**Background**

A supplier of technology lessons for lower secondary schools needs a hand-cranked cam model. Turning the crank makes a frog jump at a willow branch, hang there and drop back. Pupils aged 12 and up watch how steady turning becomes a timed movement. The supplier packs thirty models in a class box, and teachers do the repairs.

**Goals**

- One turn of the crank gives one jump of at least 20 mm.
- The frog stays up for at least a quarter of a turn and rests for at least a third.
- Everything that moves can be seen from front and back.
- A pupil cranks with one hand at about 60 turns a minute and steadies the model with the other. Turning takes no more than 2 N at the handle.
- Pupils can screw their own parts to the moving output. Their construction sets use M3 screws on a 5 mm pitch, and at least four fixing points must be in reach outside the frame.
- A teacher can take out the cam and renew worn parts with hand tools and ordinary shop goods.

**Constraints**

- Volume: 60 a year.
- Cost: aim for €20 a model to make, including its share of any tooling.
- Size: within 200 mm wide, 100 mm deep and 140 mm high.
- Mass: 110 g at most.
- The handle withstands 4 N sideways at its tip.
- The artwork exists: a frog picture of 26 × 43 mm, weighing under 1 g, and three front labels of 40 × 9, 44 × 12 and 40 × 18 mm. The branch picture can be redrawn to suit.
- It stands on a flat desk, indoors and dry. There is no motor or battery.

The designer's answer:

**What the brief fixes**

The frog weighs under 1 g, so the real loads are the return force that keeps the follower on the cam, and the pupil's hand: 4 N at the handle's tip. At 60 a year, tooling decides the processes. If a simple mould costs €3,000, one year's models carry €50 each, against an aim of €20. Every piece is therefore cut, turned or printed, or bought.

**Design decisions**

1. **A swinging lever multiplies a small cam.** A frog on a vertical slide needs 20 mm of lift from the cam itself. The brief's two rests leave 75° for each flank, so the steepest lift is about 2 × 20 / 1.31 = 31 mm per radian. To push within 30° of the slide's line, the roller must run 53 mm from the shaft at mid-lift. With a 14 mm roller such a cam sweeps 112 mm, and the 43 mm frog above it takes the model over 140 mm. A lever with its follower at 35 mm and the frog at 99 mm turns 8.5 mm of lift into 24 mm.

2. **The cam has two dwells.** Its radii are 21.5 and 30 mm. The high dwell lasts 106° and the low one about 162°, joined by flanks of about 46°. Each flank is a convex arc of 12 mm radius and a concave one of 18 mm, tangent throughout, so the roller meets no corner. The lever swings 14°, from 9° below level to 5° above.

3. **The pivot stands 34 mm left of the shaft and 34 mm above it.** This puts the roller within 1 mm of straight above the shaft, so on the dwells the cam pushes it nearly square to the lever.

4. **Two clear walls carry the shaft.** With one wall, 4 N at the handle's tip, 53 mm ahead, would have to be held by a hole 2 mm long. Two walls at 22 mm centres hold it with 4 × 53 / 22 = 10 N at the rear. They are 105 mm square, in 2 mm acrylic. Sheet of 3 mm would add 26 g and take the 90 g model over 110 g. The 20 mm gap takes the follower screw, 16.4 mm long with its head, with 1.6 mm free in front and 2 mm behind.

5. **The lever is a perforated strip.** It is red ABS, 155 × 10 × 3 mm, with 30 holes on the pupils' 5 mm pitch. The tail runs 60 mm past the pivot, which puts five holes outside the frame.

6. **The lever rocks on a clamped bush.** On a bare M3 screw, a 3.1 mm hole in 3 mm sheet could yaw 1.9°, or 3.3 mm at the frog, and the thread would file the plastic. A 4.45 mm brass journal in a reamed 4.5 mm hole halves that. Nut, bush and spacer (2.4 + 5.6 + 12 mm) set the wall gap. The journal is 3.4 mm long, so the lever stays free however tight the nut is.

7. **A rubber cord returns the lever.** The lever's 10 g, centred 36 mm out, gives 3.5 N mm. Inertia at 60 rpm takes 2.7 × 10⁻⁵ kg m² × 40 rad/s² = 1 N mm, but a pupil who doubles the speed needs four times that, and the roller would leave the cam. The cord pulls 0.1 to 0.7 N at 75 mm, and holds the roller down with about 50 N mm near the top.

8. **A 14 mm acetal roller follows the cam.** It shows 2 mm above and below the lever, so the spot where it meets the cam can be seen from the front. At 8 mm the lever would hide it. It turns on a clamped brass bush. At 5.8 mm wide it overhangs the 2 mm cam by 1.9 mm each side, so the end play of shaft, lever and roller never runs it off.

9. **Square sticks carry torque without keys.** On a round dowel, cam and crank would hold by glue and friction alone. A 5.5 mm square maple shaft drives the cam through a square hole. Printed PETG collars, glued on it, give round journals of 10.1 mm in 10.5 mm holes. The rear collar is closed, so its floor sets the shaft's depth. The shoulders and cam span 19 mm of the 20 mm gap, which leaves 1 mm of end play.

10. **The crank is notched and lashed with rubber bands.** A 3.4 mm screw hole would leave 1 mm of wood each side of a 5.5 mm stick. Notches 1.5 mm deep square the joints, and two bands close each one, the second wound over the first. They can be renewed from a stationery drawer.

11. **The labels leave the cam in view.** Above the shaft, the arrow label would cover part of the cam. It stands on end 5.5 mm to the left instead, a quarter turn round the shaft, so the arrow keeps its sense. The 44 × 12 mm label goes at the top, because at the foot its corner would reach 2 mm over the cam. The 40 × 9 mm one goes there and clears it by 2 mm.

**What the hand has to give**

- Return moment at the top: 0.7 × 75 + 3.5 = 56 N mm.
- The steepest flank lifts the roller 21 mm per radian, so the crank needs at most 56 × 21 / 35 = 34 N mm.
- The handle turns at 28 mm radius: 34 / 28 = 1.2 N, or about 1.3 N with rubbing.
- At 4 N on the tip, the joints are pried with 4 × 36 = 144 N mm. Thirty-two strands at an estimated 4 N clamp with 128 N, and hold 128 × 2.75 = 352 N mm. Aged to half tension, they still hold 64 × 2.75 = 176 N mm, where a single band would be down to 88 N mm.

**Making 60 a year**

- Walls, cards and labels: laser cut. Both walls are the same piece.
- Lever: drilled, reamed at the pivot and routed from sheet.
- Cam: routed, with hole and rim in one set-up. The hole's corners are relieved because the cutter is round.
- Shaft, arm and handle: sawn from maple strip and beech dowel, with notches milled in arm and handle.
- Collars: printed.
- Bushes and roller: turned, each with bore and outside in one chucking.
- Bought: M3 screws, nuts and washers, the aluminium spacer, four size 30 rubber bands and 1.5 mm rubber cord.

**Putting it together**

1. Stick the labels on the front wall. Fit five M3 × 30 screws and lock each with a nut.
2. Slide the bush onto the pivot screw and glue the branch card behind the wall.
3. Build the lever with its follower, cord screw and frog. Slide it onto the bush, then add the spacer.
4. Glue rear collar, shaft, cam and front collar together. Put this unit through the front wall, under the roller.
5. Run the inner corner nuts to the gap with a depth-stop socket.
6. Loop the cord on the lever, lead it round the lower right screw and tie it on the lower left one.
7. Fit the rear wall, nylon washers and outer nuts, tightened to 0.1 N m. That is about 170 N, or 12 MPa on the acrylic under a bare nut.
8. Push on and lash the arm, then the handle.

To take out the cam, unwind the shaft's two bands, pull off the arm, undo five nuts and lift off the rear wall. The camshaft comes out as one unit.

**Check against the brief**

| Target | Verdict |
|---|---|
| Jump of 20 mm | Met: 24 mm |
| Up for a quarter turn, at rest for a third | Met: 106° and about 162° |
| Moving parts visible from both sides | Met: both walls are clear, no label covers the cam, and from the front the 14 mm roller shows 2 mm above and below the 10 mm lever |
| Turning force of 2 N | Met by calculation: about 1.3 N at 60 rpm |
| Cranked with one hand at about 60 turns a minute | To be tested: the handle passes only 9 mm above the desk |
| Four M3 points outside the frame | Met: five |
| Repair with hand tools and shop goods | Missed in part: the cam comes out, and bands, cord and screws are shop goods, but the lever, the roller, the bushes and the glued camshaft must come as spares. Question to the buyer: would a set of these in each class box do? |
| 200 × 100 × 140 mm | Met: 174 × 82 × 118 mm |
| 110 g | Met: about 90 g, estimated |
| Artwork sizes | Met: frog 26 × 43 mm, labels 40 × 9, 44 × 12 and 40 × 18 mm |
| Stands on a desk | Met on the walls' lower edges, with a hand on the frame: they make a base of 103 × 24 mm, and the centre of mass lies over it |
| Indoors and dry, no motor or battery | Met: wood and card suit a dry room, and the crank is the only drive |
| 4 N at the handle's tip | To be tested: new bands should hold to 352 / 36 = 9.8 N, and aged ones at half tension to 176 / 36 = 4.9 N |
| €20 | Not costed; served by having no moulds, one wall shape, wood sticks and bought bands. Parts and labour at 60 a year must be priced before release |

**Trade-offs and open points**

- A sideways push of about 6 N on the lever's tail bends it for good: 6 × 60 / 8.25 = 44 MPa at the pivot hole. This stays open, as pupils screw their parts on there: the strip must be thicker, or the walls must guide the tail. Question to the buyer: how hard a push should it take?
- The handle passes 9 mm above the desk, less than a finger's thickness, so it is turned with the fingertips. That a pupil can keep up 60 turns a minute this way isn't shown. If trials say no, the throw must be shorter (at 22 mm it takes 1.3 × 28 / 22 = 1.7 N) or the shaft higher.
- The arrow label stands on end, so any words on it read upwards.
- The corner nuts rely on the depth-stop socket, and the camshaft's end play takes up their scatter.

design.py (build123d, millimetres) builds the pieces and their assembly, and ends with product, the parts list, where each made piece names the folder of its shop programs. Its other words: bodies: what moves as one, the first standing still; joins: how the copies of a body hold; joints: a tree, each at 0 in the pose drawn; stops: copies that meet at the end of a range; couples: gears, screws, belts and cables; followers: pushed along until they touch; springs: their two ends; order: each copy with the way it comes from, and how far; show: about six seconds of the product at work; in_place: wound, tied or threaded where it sits; yearly: how many are made in a year; spec: the ratings, loads, sizes and flows of such a product; tools: tool points with their payload.

FILE: design.py
"""Hand-cranked cam frog: a plate cam lifts a perforated lever, and the frog on its tip jumps at a branch."""

from math import acos, asin, atan2, copysign, cos, degrees, hypot, radians, sin, sqrt

from build123d import *


# Frame: x from its left edge, y from its front face
PANEL_SIDE = 105
PANEL_T = 2
PANEL_CORNER_R = 1
PANEL_GAP = 20  # the pivot's clamped stack sets it; on the bare corner screws a depth-stop socket runs the inner nuts to it, within 0.25
CORNER_INSET = 8
SCREW_HOLE_D = 3.4  # ISO 273 clearance for M3
BEARING_HOLE_D = 10.5
SHAFT_X, SHAFT_Z = 64.5, 40
PIVOT_X, PIVOT_Z = 30.5, 74

# Lever: a hobby construction strip, M3 holes on a 5 mm pitch
HOLE_PITCH = 5
LEVER_HOLES = 30  # the last under the frog
LEVER_HOLE_D = 3.1
LEVER_W = 10
LEVER_T = 3  # pushed from the side, its frog end comes to rest on a panel; its tail bends for good under about 6 N
TAIL_HOLES = 11
FOLLOWER_ARM = 7 * HOLE_PITCH
ANCHOR_ARM = 15 * HOLE_PITCH
LEVER_TAIL = (TAIL_HOLES + 1) * HOLE_PITCH
LEVER_L = (LEVER_HOLES + 1) * HOLE_PITCH

# Pivot: nut, bush and spacer are clamped between the panels, and the lever rocks on the bush's journal
PIVOT_HOLE_D = 4.5  # reamed H7
PIVOT_JOURNAL_D = PIVOT_HOLE_D - 0.05  # it keeps the lever's yaw to about 1 degree
PIVOT_PLAY = 0.4  # end play; 0.15 is left with the thickest sheet
PIVOT_JOURNAL_L = LEVER_T + PIVOT_PLAY
PIVOT_FLANGE_D = 7
SPACER_D, SPACER_BORE, SPACER_L = 6, 3.2, 12

# Cam: two dwells, joined by a convex nose and a concave flank on each side
CAM_LOW_R = 21.5
CAM_HIGH_R = 30
CAM_NOSE_R = 12
CAM_FLANK_R = 18
CAM_HIGH_DWELL = 106
CAM_LOBE_ANGLE = 189  # middle of the high dwell, from the shaft's arm side
CAM_T = 2
CAM_HOLE_PLAY = 0.2
CAM_RELIEF_D = 2  # in the corners of the square hole

# Crank
STICK = 5.5
SHAFT_L = 49
SHAFT_OUT = 25
ARM_L = 60
ARM_TAIL = 25
ARM_Y = -16
HANDLE_D = 6
HANDLE_L = 45
HANDLE_TAIL = 9
HANDLE_DROP = 27  # along the arm, from the shaft
CRANK_ANGLE = 6
NOTCH_DEPTH = 1.5  # the arm is notched for the shaft and the handle for the arm, a push fit; under the bands
ARM_OFFSET = STICK - NOTCH_DEPTH  # the notches draw the sticks closer than side by side
HANDLE_OFFSET = ARM_OFFSET + (STICK + HANDLE_D) / 2 - NOTCH_DEPTH

# Collars: keyed and glued on the square shaft, they run in the panels
COLLAR_D = 12
COLLAR_SQUARE = STICK + 0.3
COLLAR_MOUTH_D, COLLAR_MOUTH_L = 8.3, 2  # the round mouth of the front collar
JOURNAL_D = BEARING_HOLE_D - 0.4
SHAFT_END_PLAY = 1  # the scatter of gap (0.4), cam sheet (0.2) and collars (0.1 each) leaves 0.2 at worst
JOURNAL_L = 3.5
LEAD_IN = 0.3

# Follower
ROLLER_D = 14  # it shows above and below the lever
ROLLER_BORE = 5
ROLLER_PLAY = 0.2
BUSH_D = ROLLER_BORE - 0.1
BUSH_BORE = 3.1
BUSH_L = 6
ROLLER_L = BUSH_L - ROLLER_PLAY
EDGE_BREAK = 0.2

# Cards and labels, without their print
CARD_T = 0.5
CARD_R = 6
FROG_W, FROG_H = 26, 43
FROG_ARM, FROG_RISE = 99, 4  # its middle, along and above the lever
BRANCH_W, BRANCH_H, BRANCH_LIMB = 48, 27, 15
BRANCH_X, BRANCH_Z = 78.5, 90.5
LABEL_T = 0.2
TOP_LABEL, TOP_LABEL_AT = (44, 12), (34, 98)  # all three clear the cam's sweep
BOTTOM_LABEL, BOTTOM_LABEL_AT = (40, 9), (32, 6)
ARROW_LABEL, ARROW_LABEL_AT = (40, 18), (20, 40, 90)  # on end, left of the cam

# Rubber bands and return cord
BAND_D = 1.1
BAND_PITCH = 1.15
BAND_TURNS = 4  # each way, of each band
BAND_SQUEEZE = 0.1
CORD_D = 1.5
CORD_FREE_L = 124  # between its knots; 132 fitted, 150 with the frog up
CORD_LOOP_L, CORD_POST_LOOP_L = 12, 4
CORD_KNOT_D, CORD_KNOT_L, CORD_KNOT_R = 3.6, 4.5, 1.3
CORD_TAIL_L, CORD_TAIL_ANGLE = 12, -78
CORD_TURN_Y = 8  # where it lies on the lower right screw
CORD_POST_Y = 7  # and on the lower left one

# M3 hardware: ISO 7045, ISO 4032, ISO 7089, JIS B 1256, DIN 127 B. All nuts run free, and are tightened to 0.1 N m at most:
# 170 N, which presses the acrylic with 12 MPa under a nut and 6 MPa under a nylon washer.
THREAD_D, THREAD_PITCH = 3, 0.5
HEAD_D, HEAD_H, HEAD_RIM_H, HEAD_TOP_D = 5.6, 2.4, 1.1, 3.2
RECESS_L, RECESS_W, RECESS_DEPTH = 3, 0.7, 1.4
FRAME_SCREW_L = 30
FOLLOWER_SCREW_L = 14
ANCHOR_SCREW_L = 12
NUT_AF, NUT_H, NUT_CHAMFER = 5.5, 2.4, 0.3
WASHER_BORE, WASHER_D, WIDE_WASHER_D, WASHER_T = 3.2, 7, 8, 0.5
SPRING_WASHER_D, SPRING_WASHER_W, SPRING_WASHER_T, SPRING_WASHER_SPLIT = 6.2, 1.3, 0.8, 0.3

# The stack from front to rear
REAR_Y = PANEL_T + PANEL_GAP
SPACER_Y = REAR_Y - SPACER_L
PIVOT_BUSH_Y = PANEL_T + NUT_H
PIVOT_BUSH_L = SPACER_Y - PIVOT_BUSH_Y
LEVER_Y = SPACER_Y - PIVOT_JOURNAL_L + PIVOT_PLAY / 2
LEVER_BACK_Y = LEVER_Y + LEVER_T
BUSH_Y = LEVER_BACK_Y + WASHER_T
FOLLOWER_HEAD_Y = BUSH_Y + BUSH_L + WASHER_T + SPRING_WASHER_T
CAM_Y = BUSH_Y + (BUSH_L - CAM_T) / 2  # in the middle of the roller
FRONT_COLLAR_L = CAM_Y - PANEL_T - SHAFT_END_PLAY / 2 + JOURNAL_L
REAR_COLLAR_L = REAR_Y - CAM_Y - CAM_T - SHAFT_END_PLAY / 2 + JOURNAL_L
REAR_SOCKET_L = SHAFT_L - SHAFT_OUT - CAM_Y - CAM_T
CORNER_PITCH = PANEL_SIDE - 2 * CORNER_INSET
CORNERS = [(CORNER_INSET + i * CORNER_PITCH, CORNER_INSET + k * CORNER_PITCH) for k in (0, 1) for i in (0, 1)]
POSTS = [*CORNERS, (PIVOT_X, PIVOT_Z)]


def polar(radius, angle):
    return Vector(radius * cos(radians(angle)), radius * sin(radians(angle)))


def angle_between(a, b, opposite):
    """The angle between the sides a and b of a triangle."""
    return degrees(acos((a * a + b * b - opposite * opposite) / (2 * a * b)))


def lever_angle(cam_r):
    """The lever's slope with its roller on a dwell of that radius."""
    dx, dz = SHAFT_X - PIVOT_X, SHAFT_Z - PIVOT_Z
    return degrees(atan2(dz, dx)) + angle_between(FOLLOWER_ARM, hypot(dx, dz), cam_r + ROLLER_D / 2)


LEVER_ANGLE = lever_angle(CAM_LOW_R)
LEVER_SWING = lever_angle(CAM_HIGH_R) - LEVER_ANGLE  # what the cam gives
TO_TOP_SCREW = Vector(CORNERS[3]) - Vector(PIVOT_X, PIVOT_Z)
LEVER_LIFT = degrees(atan2(TO_TOP_SCREW.Y, TO_TOP_SCREW.X) - asin((LEVER_W + THREAD_D) / 2 / TO_TOP_SCREW.length)) - LEVER_ANGLE  # what a finger can give


def on_lever(arm, y):
    """A point on the lever's row of holes, at rest."""
    reach = polar(arm, LEVER_ANGLE)
    return Vector(PIVOT_X + reach.X, y, PIVOT_Z + reach.Y)


def make_panel():
    with BuildPart() as panel:
        with BuildSketch():
            RectangleRounded(PANEL_SIDE, PANEL_SIDE, PANEL_CORNER_R, align=Align.MIN)
        extrude(amount=PANEL_T)
        with Locations(*POSTS):
            Hole(SCREW_HOLE_D / 2)
        with Locations((SHAFT_X, SHAFT_Z)):
            Hole(BEARING_HOLE_D / 2)
    return panel.part


def make_lever():
    """Its origin is the pivot hole."""
    with BuildPart() as lever:
        with BuildSketch():
            with Locations((LEVER_L / 2 - LEVER_TAIL, 0)):
                Rectangle(LEVER_L, LEVER_W)
        extrude(amount=LEVER_T)
        with Locations((LEVER_L / 2 - LEVER_TAIL, 0)):
            with GridLocations(HOLE_PITCH, 0, LEVER_HOLES, 1):
                Hole(LEVER_HOLE_D / 2)
        Hole(PIVOT_HOLE_D / 2)
    return lever.part


def cam_arcs():
    """The rim as (start, end, centre, way): way is 1 for a convex arc, counter-clockwise."""
    nose_at, flank_at = CAM_HIGH_R - CAM_NOSE_R, CAM_LOW_R + CAM_FLANK_R
    ramp = angle_between(nose_at, flank_at, CAM_NOSE_R + CAM_FLANK_R)
    sides = []
    for side in (1, -1):
        top = CAM_LOBE_ANGLE + side * CAM_HIGH_DWELL / 2
        foot = top + side * ramp
        nose, flank = polar(nose_at, top), polar(flank_at, foot)
        inflection = nose + (flank - nose).normalized() * CAM_NOSE_R
        sides.append((polar(CAM_HIGH_R, top), inflection, polar(CAM_LOW_R, foot), nose, flank))
    (top1, mid1, foot1, nose1, flank1), (top2, mid2, foot2, nose2, flank2) = sides
    axis = Vector(0, 0)
    return [(top2, top1, axis, 1), (top1, mid1, nose1, 1), (mid1, foot1, flank1, -1),
            (foot1, foot2, axis, 1), (foot2, mid2, flank2, -1), (mid2, top2, nose2, 1)]


def make_cam():
    square = STICK + CAM_HOLE_PLAY
    with BuildPart() as cam:
        with BuildSketch():
            with BuildLine():
                for start, end, centre, way in cam_arcs():
                    TangentArc(start, end, tangent=Vector(0, 0, way).cross(start - centre))
            make_face()
            Rectangle(square, square, mode=Mode.SUBTRACT)
            with GridLocations(square, square, 2, 2):
                Circle(CAM_RELIEF_D / 2, mode=Mode.SUBTRACT)
        extrude(amount=CAM_T)
    return cam.part


def make_shaft():
    with BuildPart() as shaft:
        with BuildSketch():
            Rectangle(STICK, STICK)
        extrude(amount=SHAFT_L)
    return shaft.part


def notch(width, along):
    """The section of the notch that takes a square stick, in the -x side of a stick of that width."""
    with BuildSketch(Plane.XZ) as section:
        with Locations((-width / 2, along)):
            Rectangle(2 * NOTCH_DEPTH, STICK)
    return section.sketch


def make_arm():
    shaft_notch = notch(STICK, ARM_TAIL)
    with BuildPart() as arm:
        with BuildSketch():
            Rectangle(STICK, STICK)
        extrude(amount=ARM_L)
        extrude(shaft_notch, amount=STICK, both=True, mode=Mode.SUBTRACT)
    return arm.part


def make_handle():
    arm_notch = notch(HANDLE_D, HANDLE_TAIL)
    with BuildPart() as handle:
        with BuildSketch():
            Circle(HANDLE_D / 2)
        extrude(amount=HANDLE_L)
        extrude(arm_notch, amount=HANDLE_D, both=True, mode=Mode.SUBTRACT)
    return handle.part


def collar(length, socket):
    """Its origin is the face that bears on the cam; the square socket starts there."""
    with BuildPart() as part:
        with BuildSketch():
            Circle(COLLAR_D / 2)
        extrude(amount=length - JOURNAL_L)
        with BuildSketch():
            Circle(JOURNAL_D / 2)
        extrude(amount=length)
        chamfer(part.edges().group_by(Axis.Z)[-1], LEAD_IN)
        with BuildSketch():
            Rectangle(COLLAR_SQUARE, COLLAR_SQUARE)
        extrude(amount=socket, mode=Mode.SUBTRACT)
        chamfer(part.edges().group_by(Axis.Z)[0], LEAD_IN)
    return part.part


def make_front_collar():
    blank = collar(FRONT_COLLAR_L, FRONT_COLLAR_L)
    with BuildPart() as part:
        add(blank)
        with Locations((0, 0, FRONT_COLLAR_L)):
            Hole(COLLAR_MOUTH_D / 2, COLLAR_MOUTH_L)
    return part.part


def make_rear_collar():
    """A cap: the shaft stops on the floor of its socket."""
    return collar(REAR_COLLAR_L, REAR_SOCKET_L)


def make_pivot_bush():
    """Its origin is the flange's face that bears on the nut."""
    with BuildPart() as bush:
        with BuildSketch():
            Circle(PIVOT_FLANGE_D / 2)
        extrude(amount=PIVOT_BUSH_L - PIVOT_JOURNAL_L)
        with BuildSketch():
            Circle(PIVOT_JOURNAL_D / 2)
        extrude(amount=PIVOT_BUSH_L)
        ends = bush.edges().group_by(Axis.Z)
        chamfer(ends[0] + ends[-1], EDGE_BREAK)
        Hole(BUSH_BORE / 2)
    return bush.part


def sleeve(outer, bore, length):
    with BuildPart() as part:
        with BuildSketch():
            Circle(outer / 2)
        extrude(amount=length)
        chamfer(part.edges().filter_by(GeomType.CIRCLE), EDGE_BREAK)
        Hole(bore / 2)
    return part.part


def make_roller():
    return sleeve(ROLLER_D, ROLLER_BORE, ROLLER_L)


def make_roller_bush():
    return sleeve(BUSH_D, BUSH_BORE, BUSH_L)


def make_pivot_spacer():
    return sleeve(SPACER_D, SPACER_BORE, SPACER_L)


def make_frog_card():
    with BuildPart() as card:
        with BuildSketch():
            RectangleRounded(FROG_W, FROG_H, CARD_R)
        extrude(amount=CARD_T)
    return card.part


def make_branch_card():
    """An L that clears the upper right nut; its origin is the foot of the trunk."""
    with BuildPart() as card:
        with BuildSketch() as outline:
            Rectangle(BRANCH_LIMB, BRANCH_H, align=Align.MIN)
            with Locations((0, BRANCH_H - BRANCH_LIMB)):
                Rectangle(BRANCH_W, BRANCH_LIMB, align=Align.MIN)
            fillet(outline.vertices().filter_by(lambda v: v.Y > BRANCH_H - 1 or v.X > BRANCH_W - 1), CARD_R)
        extrude(amount=CARD_T)
    return card.part


def label(size):
    with BuildPart() as part:
        with BuildSketch():
            Rectangle(*size)
        extrude(amount=LABEL_T)
    return part.part


def make_top_label():
    return label(TOP_LABEL)


def make_bottom_label():
    return label(BOTTOM_LABEL)


def make_arrow_label():
    return label(ARROW_LABEL)


def lashing(width, corner_r):
    """Two rubber bands wound crosswise, one over the other: the arm lies along y on the -x side, the other stick along z on the +x side, sunk by the notch."""
    first = BAND_D / 2 - BAND_SQUEEZE
    second = first + 1.2 * BAND_D
    with BuildPart() as band:
        for rise, way, over in ((first, 1, 0), (first, -1, 0.6 * BAND_D), (second, 1, 0), (second, -1, 0.6 * BAND_D)):  # each layer rides on the one before
            arm, other = (STICK / 2 + rise) * sqrt(2), (width / 2 + rise) * sqrt(2)  # half of each stick, along a diagonal turn
            normal = Vector(0, way, 1).normalized()
            left, right = -STICK - rise - over, width - NOTCH_DEPTH + rise + over
            for turn in range(BAND_TURNS):
                shift = (turn - (BAND_TURNS - 1) / 2) * BAND_PITCH
                skew, side = abs(shift), copysign(1, way * shift)
                corners = [(left, skew + arm, BAND_D), (left, skew - arm, BAND_D), (corner_r / 2 - NOTCH_DEPTH, -skew - other, BAND_D),
                           (right, -skew - other, BAND_D + corner_r), (right, other - skew, BAND_D + corner_r), (0, skew + arm, BAND_D)]
                with BuildLine(Plane(origin=normal * shift, x_dir=(1, 0, 0), z_dir=normal)) as loop:
                    FilletPolyline(*[(x, side * y) for x, y, _ in corners], radius=[r for _, _, r in corners], close=True)
                path = loop.wire()
                with BuildSketch(Plane(origin=path @ 0, z_dir=path % 0)):
                    Circle(BAND_D / 2)
                sweep(path=path)
    return band.part


def make_shaft_band():
    return lashing(STICK, 0)


def make_handle_band():
    return lashing(HANDLE_D, HANDLE_D / 2)


# One elastic cord: looped on the lever's anchor screw, led round the lower right screw and tied on the lower left one.
# It leans toward the lever, so its pull seats the loop against the nut. Drawn in two parts, with plain knots
RIGHT, UP, FRONT, REAR = Vector(1, 0, 0), Vector(0, 0, 1), Vector(0, -1, 0), Vector(0, 1, 0)
CORD_WRAP_R = (THREAD_D + CORD_D) / 2
CORD_APART = CORD_D / 2 + 0.1  # two strands lie side by side in a knot
CORD_HOOK = on_lever(ANCHOR_ARM, LEVER_BACK_Y + WASHER_T + NUT_H + CORD_D / 2)
CORD_TURN = Vector(CORNERS[1][0], CORD_TURN_Y, CORNER_INSET)
CORD_POST = Vector(CORNERS[0][0], CORD_POST_Y, CORNER_INSET)
CORD_UNDER = CORD_TURN - UP * CORD_WRAP_R - RIGHT * CORD_D


def knotted(screw, knot, *strands):
    """A loop round a screw, the knot that closes it, and the strands that leave the knot."""
    r, reach = CORD_WRAP_R, (knot - screw).length
    spread = degrees(acos(r / hypot(reach, CORD_APART)) + atan2(CORD_APART, reach))
    with BuildLine() as loop:
        Line((reach, CORD_APART), polar(r, spread))
        ThreePointArc(polar(r, spread), (-r, 0), polar(r, -spread))
        Line(polar(r, -spread), (reach, -CORD_APART))
    with BuildPart() as cord:
        with Locations(Plane(origin=knot + (knot - screw).normalized() * CORD_D / 2, x_dir=REAR, z_dir=knot - screw)):
            Cylinder(CORD_KNOT_D / 2, CORD_KNOT_L)
        fillet(cord.edges().filter_by(GeomType.CIRCLE), CORD_KNOT_R)
        for path in (Plane(origin=screw, x_dir=knot - screw, z_dir=REAR) * loop.wire(), *strands):
            with BuildSketch(Plane(origin=path @ 0, z_dir=path % 0)):
                Circle(CORD_D / 2)
            sweep(path=path)
    return cord.part


def make_cord():
    """The cord's moving part, from the lever down and round the lower right screw."""
    knot = CORD_HOOK - UP * CORD_LOOP_L
    foot, tail = knot - UP * CORD_D, polar(CORD_TAIL_L, CORD_TAIL_ANGLE)
    with BuildLine() as run:
        FilletPolyline(foot - RIGHT * CORD_APART, CORD_TURN + (RIGHT - UP) * CORD_WRAP_R, CORD_UNDER, radius=CORD_WRAP_R)
    with BuildLine() as loose_end:
        Line(foot + RIGHT * CORD_APART, foot + RIGHT * (CORD_APART + tail.X) + UP * tail.Y)
    return knotted(CORD_HOOK, knot, run.wire(), loose_end.wire())


def make_cord_end():
    """The cord's fixed part, along the bottom to its knot on the lower left screw."""
    knot = CORD_POST + RIGHT * CORD_POST_LOOP_L - UP * CORD_D
    below = CORD_POST - UP * (CORD_WRAP_R + CORD_D / 3) + FRONT * CORD_D
    with BuildLine() as run:
        FilletPolyline(CORD_UNDER, CORD_UNDER - RIGHT * CORD_POST_LOOP_L, knot + RIGHT * CORD_POST_LOOP_L - UP * CORD_D / 2, knot + RIGHT * CORD_D, radius=2 * CORD_WRAP_R)
    with BuildLine() as loose_end:
        FilletPolyline(knot + FRONT * CORD_APART, below + FRONT * CORD_APART, below - RIGHT * CORNER_INSET, radius=2 * CORD_WRAP_R)
    return knotted(CORD_POST, knot, run.wire(), loose_end.wire())


def pan_screw(length):
    with BuildPart() as screw:
        with BuildSketch(Plane.XZ):
            with BuildLine():
                tip = THREAD_D / 2 - 0.7 * THREAD_PITCH
                Polyline((HEAD_TOP_D / 2, HEAD_H), (0, HEAD_H), (0, -length), (tip, -length), (THREAD_D / 2, 0.7 * THREAD_PITCH - length),
                         (THREAD_D / 2, 0), (HEAD_D / 2, 0), (HEAD_D / 2, HEAD_RIM_H))
                TangentArc((HEAD_D / 2, HEAD_RIM_H), (HEAD_TOP_D / 2, HEAD_H), tangent=(0, 1))
            make_face()
        revolve(axis=Axis.Z)
        for plane in (Plane.XZ, Plane.YZ):
            with BuildSketch(plane):
                Polygon((-RECESS_L / 2, HEAD_H + 0.1), (-RECESS_W, HEAD_H - RECESS_DEPTH), (RECESS_W, HEAD_H - RECESS_DEPTH), (RECESS_L / 2, HEAD_H + 0.1), align=None)
            extrude(amount=RECESS_W / 2, both=True, mode=Mode.SUBTRACT)
    return screw.part


def make_frame_screw():
    return pan_screw(FRAME_SCREW_L)


def make_follower_screw():
    return pan_screw(FOLLOWER_SCREW_L)


def make_anchor_screw():
    return pan_screw(ANCHOR_SCREW_L)


def make_nut():
    across_corners = NUT_AF / cos(radians(30))
    with BuildPart() as nut:
        with BuildSketch():
            RegularPolygon(across_corners / 2, 6)
        extrude(amount=NUT_H)
        with BuildSketch(Plane.XZ):
            face, rim = NUT_AF / 2 - 0.05, across_corners / 2 + 0.05
            Polygon((THREAD_D / 2, 0), (face, 0), (rim, NUT_CHAMFER), (rim, NUT_H - NUT_CHAMFER), (face, NUT_H), (THREAD_D / 2, NUT_H), align=None)
        revolve(axis=Axis.Z, mode=Mode.INTERSECT)
    return nut.part


def flat_washer(outer):
    with BuildPart() as washer:
        with BuildSketch():
            Circle(outer / 2)
        extrude(amount=WASHER_T)
        Hole(WASHER_BORE / 2)
    return washer.part


def make_washer():
    return flat_washer(WASHER_D)


def make_nylon_washer():
    """Under the nuts behind the rear panel"""
    return flat_washer(WASHER_D)


def make_wide_washer():
    return flat_washer(WIDE_WASHER_D)


def make_spring_washer():
    """Pressed flat."""
    with BuildPart() as washer:
        with BuildSketch():
            Circle(SPRING_WASHER_D / 2)
        extrude(amount=SPRING_WASHER_T)
        Hole(SPRING_WASHER_D / 2 - SPRING_WASHER_W)
        with Locations(Location((SPRING_WASHER_D / 2, 0, SPRING_WASHER_T / 2), (30, 0, 0))):
            Box(SPRING_WASHER_D / 2, SPRING_WASHER_SPLIT, SPRING_WASHER_D, mode=Mode.SUBTRACT)
    return washer.part


def upright(x, z, angle=0):
    """A frame in the front face, its z toward the viewer."""
    return Location((x, 0, z), (90, 0, 0)) * Rot(0, 0, angle)


def at(y):
    """Within an upright frame: a piece whose z = 0 lies at that depth."""
    return Pos(0, 0, -y)


def turned(y):
    """The same, with the piece's z toward the rear."""
    return at(y) * Rot(0, 180, 0)


if __name__ == "__main__":
    panel, frame_screw = make_panel(), make_frame_screw()
    nut, washer, nylon_washer = make_nut(), make_washer(), make_nylon_washer()
    posts = [upright(*post) for post in POSTS]
    *corners, pivot = posts
    nut_rows = [(PANEL_T, posts), (REAR_Y - NUT_H, corners), (REAR_Y + PANEL_T + WASHER_T, posts)]
    crank = upright(SHAFT_X, SHAFT_Z, CRANK_ANGLE)
    lever = upright(PIVOT_X, PIVOT_Z, LEVER_ANGLE)
    follower, anchor = lever * Pos(FOLLOWER_ARM, 0), lever * Pos(ANCHOR_ARM, 0)
    assembly = Compound(children=[
        upright(0, 0) * at(PANEL_T) * panel,  # Panel-1
        upright(0, 0) * at(REAR_Y + PANEL_T) * panel,  # Panel-2
        *[post * frame_screw for post in posts],  # Frame screw
        *[post * turned(y) * nut for y, places in nut_rows for post in places],  # Nut
        *[post * turned(REAR_Y + PANEL_T) * nylon_washer for post in posts],  # Nylon washer
        pivot * turned(PIVOT_BUSH_Y) * make_pivot_bush(),  # Pivot bush-1
        pivot * turned(SPACER_Y) * make_pivot_spacer(),  # Pivot spacer-1
        upright(BRANCH_X, BRANCH_Z) * at(PANEL_T + CARD_T) * make_branch_card(),  # Branch card-1
        upright(*TOP_LABEL_AT) * make_top_label(),  # Top label-1
        upright(*BOTTOM_LABEL_AT) * make_bottom_label(),  # Bottom label-1
        upright(*ARROW_LABEL_AT) * make_arrow_label(),  # Arrow label-1
        lever * at(LEVER_BACK_Y) * make_lever(),  # Lever-1
        lever * Pos(FROG_ARM, FROG_RISE) * at(LEVER_Y) * make_frog_card(),  # Frog card-1
        follower * turned(FOLLOWER_HEAD_Y) * make_follower_screw(),  # Follower screw-1
        follower * at(FOLLOWER_HEAD_Y) * make_spring_washer(),  # Spring washer-1
        follower * turned(BUSH_Y + BUSH_L) * washer,  # Washer-1
        follower * turned(BUSH_Y) * make_roller_bush(),  # Roller bush-1
        follower * turned(BUSH_Y + ROLLER_PLAY / 2) * make_roller(),  # Roller-1
        follower * at(BUSH_Y) * washer,  # Washer-2
        follower * at(LEVER_Y) * make_wide_washer(),  # Wide washer-1
        follower * at(LEVER_Y - WASHER_T) * nut,  # Nut-15
        anchor * at(LEVER_Y) * make_anchor_screw(),  # Anchor screw-1
        anchor * turned(LEVER_BACK_Y) * washer,  # Washer-3
        anchor * turned(LEVER_BACK_Y + WASHER_T) * nut,  # Nut-16
        Location() * make_cord(),  # Cord-1
        Location() * make_cord_end(),  # Cord end-1
        crank * turned(-SHAFT_OUT) * make_shaft(),  # Shaft-1
        crank * at(CAM_Y + CAM_T) * make_cam(),  # Cam-1
        crank * at(CAM_Y) * make_front_collar(),  # Front collar-1
        crank * turned(CAM_Y + CAM_T) * make_rear_collar(),  # Rear collar-1
        crank * Pos(ARM_OFFSET, ARM_TAIL) * at(ARM_Y) * Rot(90, 0, 0) * make_arm(),  # Arm-1
        crank * Pos(ARM_OFFSET - STICK / 2, 0) * at(ARM_Y) * Rot(0, 0, 180) * make_shaft_band(),  # Shaft band-1
        crank * Pos(HANDLE_OFFSET, -HANDLE_DROP) * at(ARM_Y + HANDLE_TAIL) * make_handle(),  # Handle-1
        crank * Pos(ARM_OFFSET + STICK / 2, -HANDLE_DROP) * at(ARM_Y) * make_handle_band(),  # Handle band-1
    ])


def copies(name, first, last):
    return [f"{name}-{n}" for n in range(first, last + 1)]


LABELS = ["Top label-1", "Bottom label-1", "Arrow label-1"]
ACROSS_ARM = RIGHT.rotate(Axis.Y, -CRANK_ANGLE)
BAND = {"bought": "two rubber bands size 30, 50 x 3 x 1, wound crosswise, one over the other", "material": "rubber NR", "finish": "#c8862c rubber", "grams": 0.6}
CORD = {"bought": f"round rubber cord {CORD_D} mm, free length {CORD_FREE_L}, pulls 0.1 to 0.7 N", "material": "rubber NR", "finish": "#33352e rubber", "grams": 0.2}

product = {
    "name": "Hand-cranked cam frog",
    "yearly": 60,
    "pieces": {
        "Panel": {"folder": "panel", "material": "acrylic", "finish": "clear"},
        "Lever": {"folder": "lever", "material": "ABS", "finish": "#b0181c plastic"},
        "Cam": {"folder": "cam", "material": "acrylic", "finish": "#3c68a4 plastic"},
        "Shaft": {"folder": "shaft", "material": "maple", "finish": "maple"},
        "Arm": {"folder": "arm", "material": "maple", "finish": "maple"},
        "Handle": {"folder": "handle", "material": "beech", "finish": "beech"},
        "Front collar": {"folder": "front_collar", "material": "PETG", "finish": "#8c8c88 plastic"},
        "Rear collar": {"folder": "rear_collar", "material": "PETG", "finish": "#8c8c88 plastic"},
        "Pivot bush": {"folder": "pivot_bush", "material": "brass C360", "finish": "brass"},
        "Roller": {"folder": "roller", "material": "acetal (POM)", "finish": "white plastic"},
        "Roller bush": {"folder": "roller_bush", "material": "brass C360", "finish": "brass"},
        "Frog card": {"folder": "frog_card", "material": "card", "finish": "white card"},
        "Branch card": {"folder": "branch_card", "material": "card", "finish": "white card"},
        "Top label": {"folder": "top_label", "material": "card", "finish": "white card"},
        "Bottom label": {"folder": "bottom_label", "material": "card", "finish": "white card"},
        "Arrow label": {"folder": "arrow_label", "material": "card", "finish": "white card"},
        "Shaft band": BAND,
        "Handle band": BAND,
        "Cord": CORD,
        "Cord end": CORD,
        "Frame screw": {"bought": f"ISO7045 M3x{FRAME_SCREW_L}"},
        "Follower screw": {"bought": f"ISO7045 M3x{FOLLOWER_SCREW_L}"},
        "Anchor screw": {"bought": f"ISO7045 M3x{ANCHOR_SCREW_L}"},
        "Nut": {"bought": "ISO4032 M3"},
        "Pivot spacer": {"bought": f"aluminium round spacer M3 x {SPACER_L}, plain, outside {SPACER_D}", "material": "aluminium", "finish": "aluminium", "grams": 0.66},
        "Nylon washer": {"bought": "NYLON M3"},
        "Washer": {"bought": "ISO7089 M3"},
        "Wide washer": {"bought": "plain washer M3, 3.2 x 8 x 0.5, JIS B 1256", "material": "mild steel S235", "finish": "zinc steel", "grams": 0.17},
        "Spring washer": {"bought": "spring lock washer M3, DIN 127 B, 3.1 x 6.2 x 0.8", "material": "zinc steel", "finish": "zinc steel", "grams": 0.114},
    },
    "bodies": {
        "frame": ["Panel-1", "Panel-2"],
        "crank": ["Shaft-1", "Cam-1", "Front collar-1", "Rear collar-1", "Arm-1", "Shaft band-1", "Handle-1", "Handle band-1"],
        "lever": ["Lever-1", "Frog card-1", "Follower screw-1", "Spring washer-1", "Washer-1", "Roller bush-1", "Washer-2", "Wide washer-1", "Nut-15",
                  "Anchor screw-1", "Washer-3", "Nut-16"],
        "roller": ["Roller-1"],
    },
    "joins": [
        *[[name, "Shaft-1", "glue"] for name in ("Front collar-1", "Cam-1", "Rear collar-1")],  # epoxy on the four flats; the square holes carry the torque
        # A lashing's 32 strands clamp with about 128 N, so its joint stays shut to 352 N mm, and to 176 N mm with aged bands; the notch's walls key it, to about 300 N mm of crank torque.
        ["Shaft band-1", "Shaft-1", "tie"], ["Shaft band-1", "Arm-1", "tie"],
        ["Handle band-1", "Arm-1", "tie"], ["Handle band-1", "Handle-1", "tie"],
        ["Cord end-1", "Frame screw-1", "tie"],
        ["Frog card-1", "Lever-1", "glue"], ["Branch card-1", "Panel-1", "glue"],
        *[[name, "Panel-1", "glue"] for name in LABELS],
    ],
    "joints": [
        {"name": "crank", "type": "hinge", "on": "frame", "moves": "crank", "at": [SHAFT_X, CAM_Y + CAM_T / 2, SHAFT_Z], "axis": REAR},
        # The cam swings the lever 14 degrees; a finger can lift it on, to the upper right screw.
        {"name": "jump", "type": "hinge", "on": "frame", "moves": "lever", "at": [PIVOT_X, LEVER_Y + LEVER_T / 2, PIVOT_Z], "axis": FRONT, "range": [0, LEVER_LIFT]},
        {"name": "roller", "type": "hinge", "on": "lever", "moves": "roller", "at": on_lever(FOLLOWER_ARM, BUSH_Y + BUSH_L / 2), "axis": FRONT},
    ],
    "stops": [{"joint": "jump", "at": LEVER_LIFT, "between": ["Lever-1", "Frame screw-4"]}],
    "followers": [{"joint": "jump", "between": ["Roller-1", "Cam-1"], "toward": -1}],
    "couples": [{"follows": "roller", "drive": "crank", "between": ["Roller-1", "Cam-1"], "friction": True}],  # its true ratio runs from 3 to 4 round the cam
    "springs": [{"copy": "Cord-1", "from": ["frame", CORD_TURN], "to": ["lever", CORD_HOOK]}],  # the run along the bottom stretches a little too
    "order": [
        {"put": ["Panel-1"]},
        {"put": LABELS, "from": FRONT, "travel": 10},
        {"put": copies("Frame screw", 1, 5), "from": FRONT, "travel": 35},
        {"put": copies("Nut", 1, 5), "from": REAR, "travel": 35},
        {"put": ["Pivot bush-1"], "from": REAR, "travel": 35},
        {"put": ["Branch card-1"], "from": REAR, "travel": 35},
        {"group": "lever", "steps": [
            {"put": ["Follower screw-1"]},
            *[{"put": [name], "from": FRONT, "travel": 20}
              for name in ("Spring washer-1", "Washer-1", "Roller bush-1", "Roller-1", "Washer-2", "Lever-1", "Wide washer-1", "Nut-15", "Anchor screw-1")],
            *[{"put": [name], "from": REAR, "travel": 15} for name in ("Washer-3", "Nut-16")],
            {"put": ["Frog card-1"], "from": FRONT, "travel": 10}]},
        {"put": ["@lever"], "from": REAR, "travel": 35},
        {"put": ["Pivot spacer-1"], "from": REAR, "travel": 30},
        {"group": "camshaft", "steps": [
            {"put": ["Rear collar-1"]},
            *[{"put": [name], "from": FRONT, "travel": 45} for name in ("Shaft-1", "Cam-1", "Front collar-1")]]},
        {"put": ["@camshaft"], "from": REAR, "travel": 60},
        {"put": copies("Nut", 6, 9), "from": REAR, "travel": 15},
        {"put": ["Cord-1", "Cord end-1"], "in_place": "tied"},
        {"put": ["Panel-2"], "from": REAR, "travel": 15},
        {"put": copies("Nylon washer", 1, 5), "from": REAR, "travel": 10},
        {"put": copies("Nut", 10, 14), "from": REAR, "travel": 10},
        {"put": ["Arm-1"], "from": ACROSS_ARM, "travel": 10},
        {"put": ["Shaft band-1"], "in_place": "wound"},
        {"put": ["Handle-1"], "from": ACROSS_ARM, "travel": 10},
        {"put": ["Handle band-1"], "in_place": "wound"},
    ],
    "show": [{"move": {"crank": 1440}, "seconds": 6, "steady": True}],
    # One hand steadies the frame and the other is the only drive: there is no motor, board or wiring.
    "tools": [{"on": "Frog card-1", "at": on_lever(FROG_ARM, LEVER_Y), "payload_kg": 0.001}],
    "spec": {
        "size": [174, 82, 118],
        "grams": 90,
        "work": [{"drive": "crank", "by": "finger", "out": "jump", "travel": round(LEVER_SWING), "newtons": 55}],  # N mm, against cord and weight
        "loads": [{"on": "Handle-1", "newtons": 4, "way": [-1, 0, 0]}],  # 1.3 N turns it; 4 N gives 113 N mm at the shaft, and pries with 144 N mm from the handle's tip
    },
}
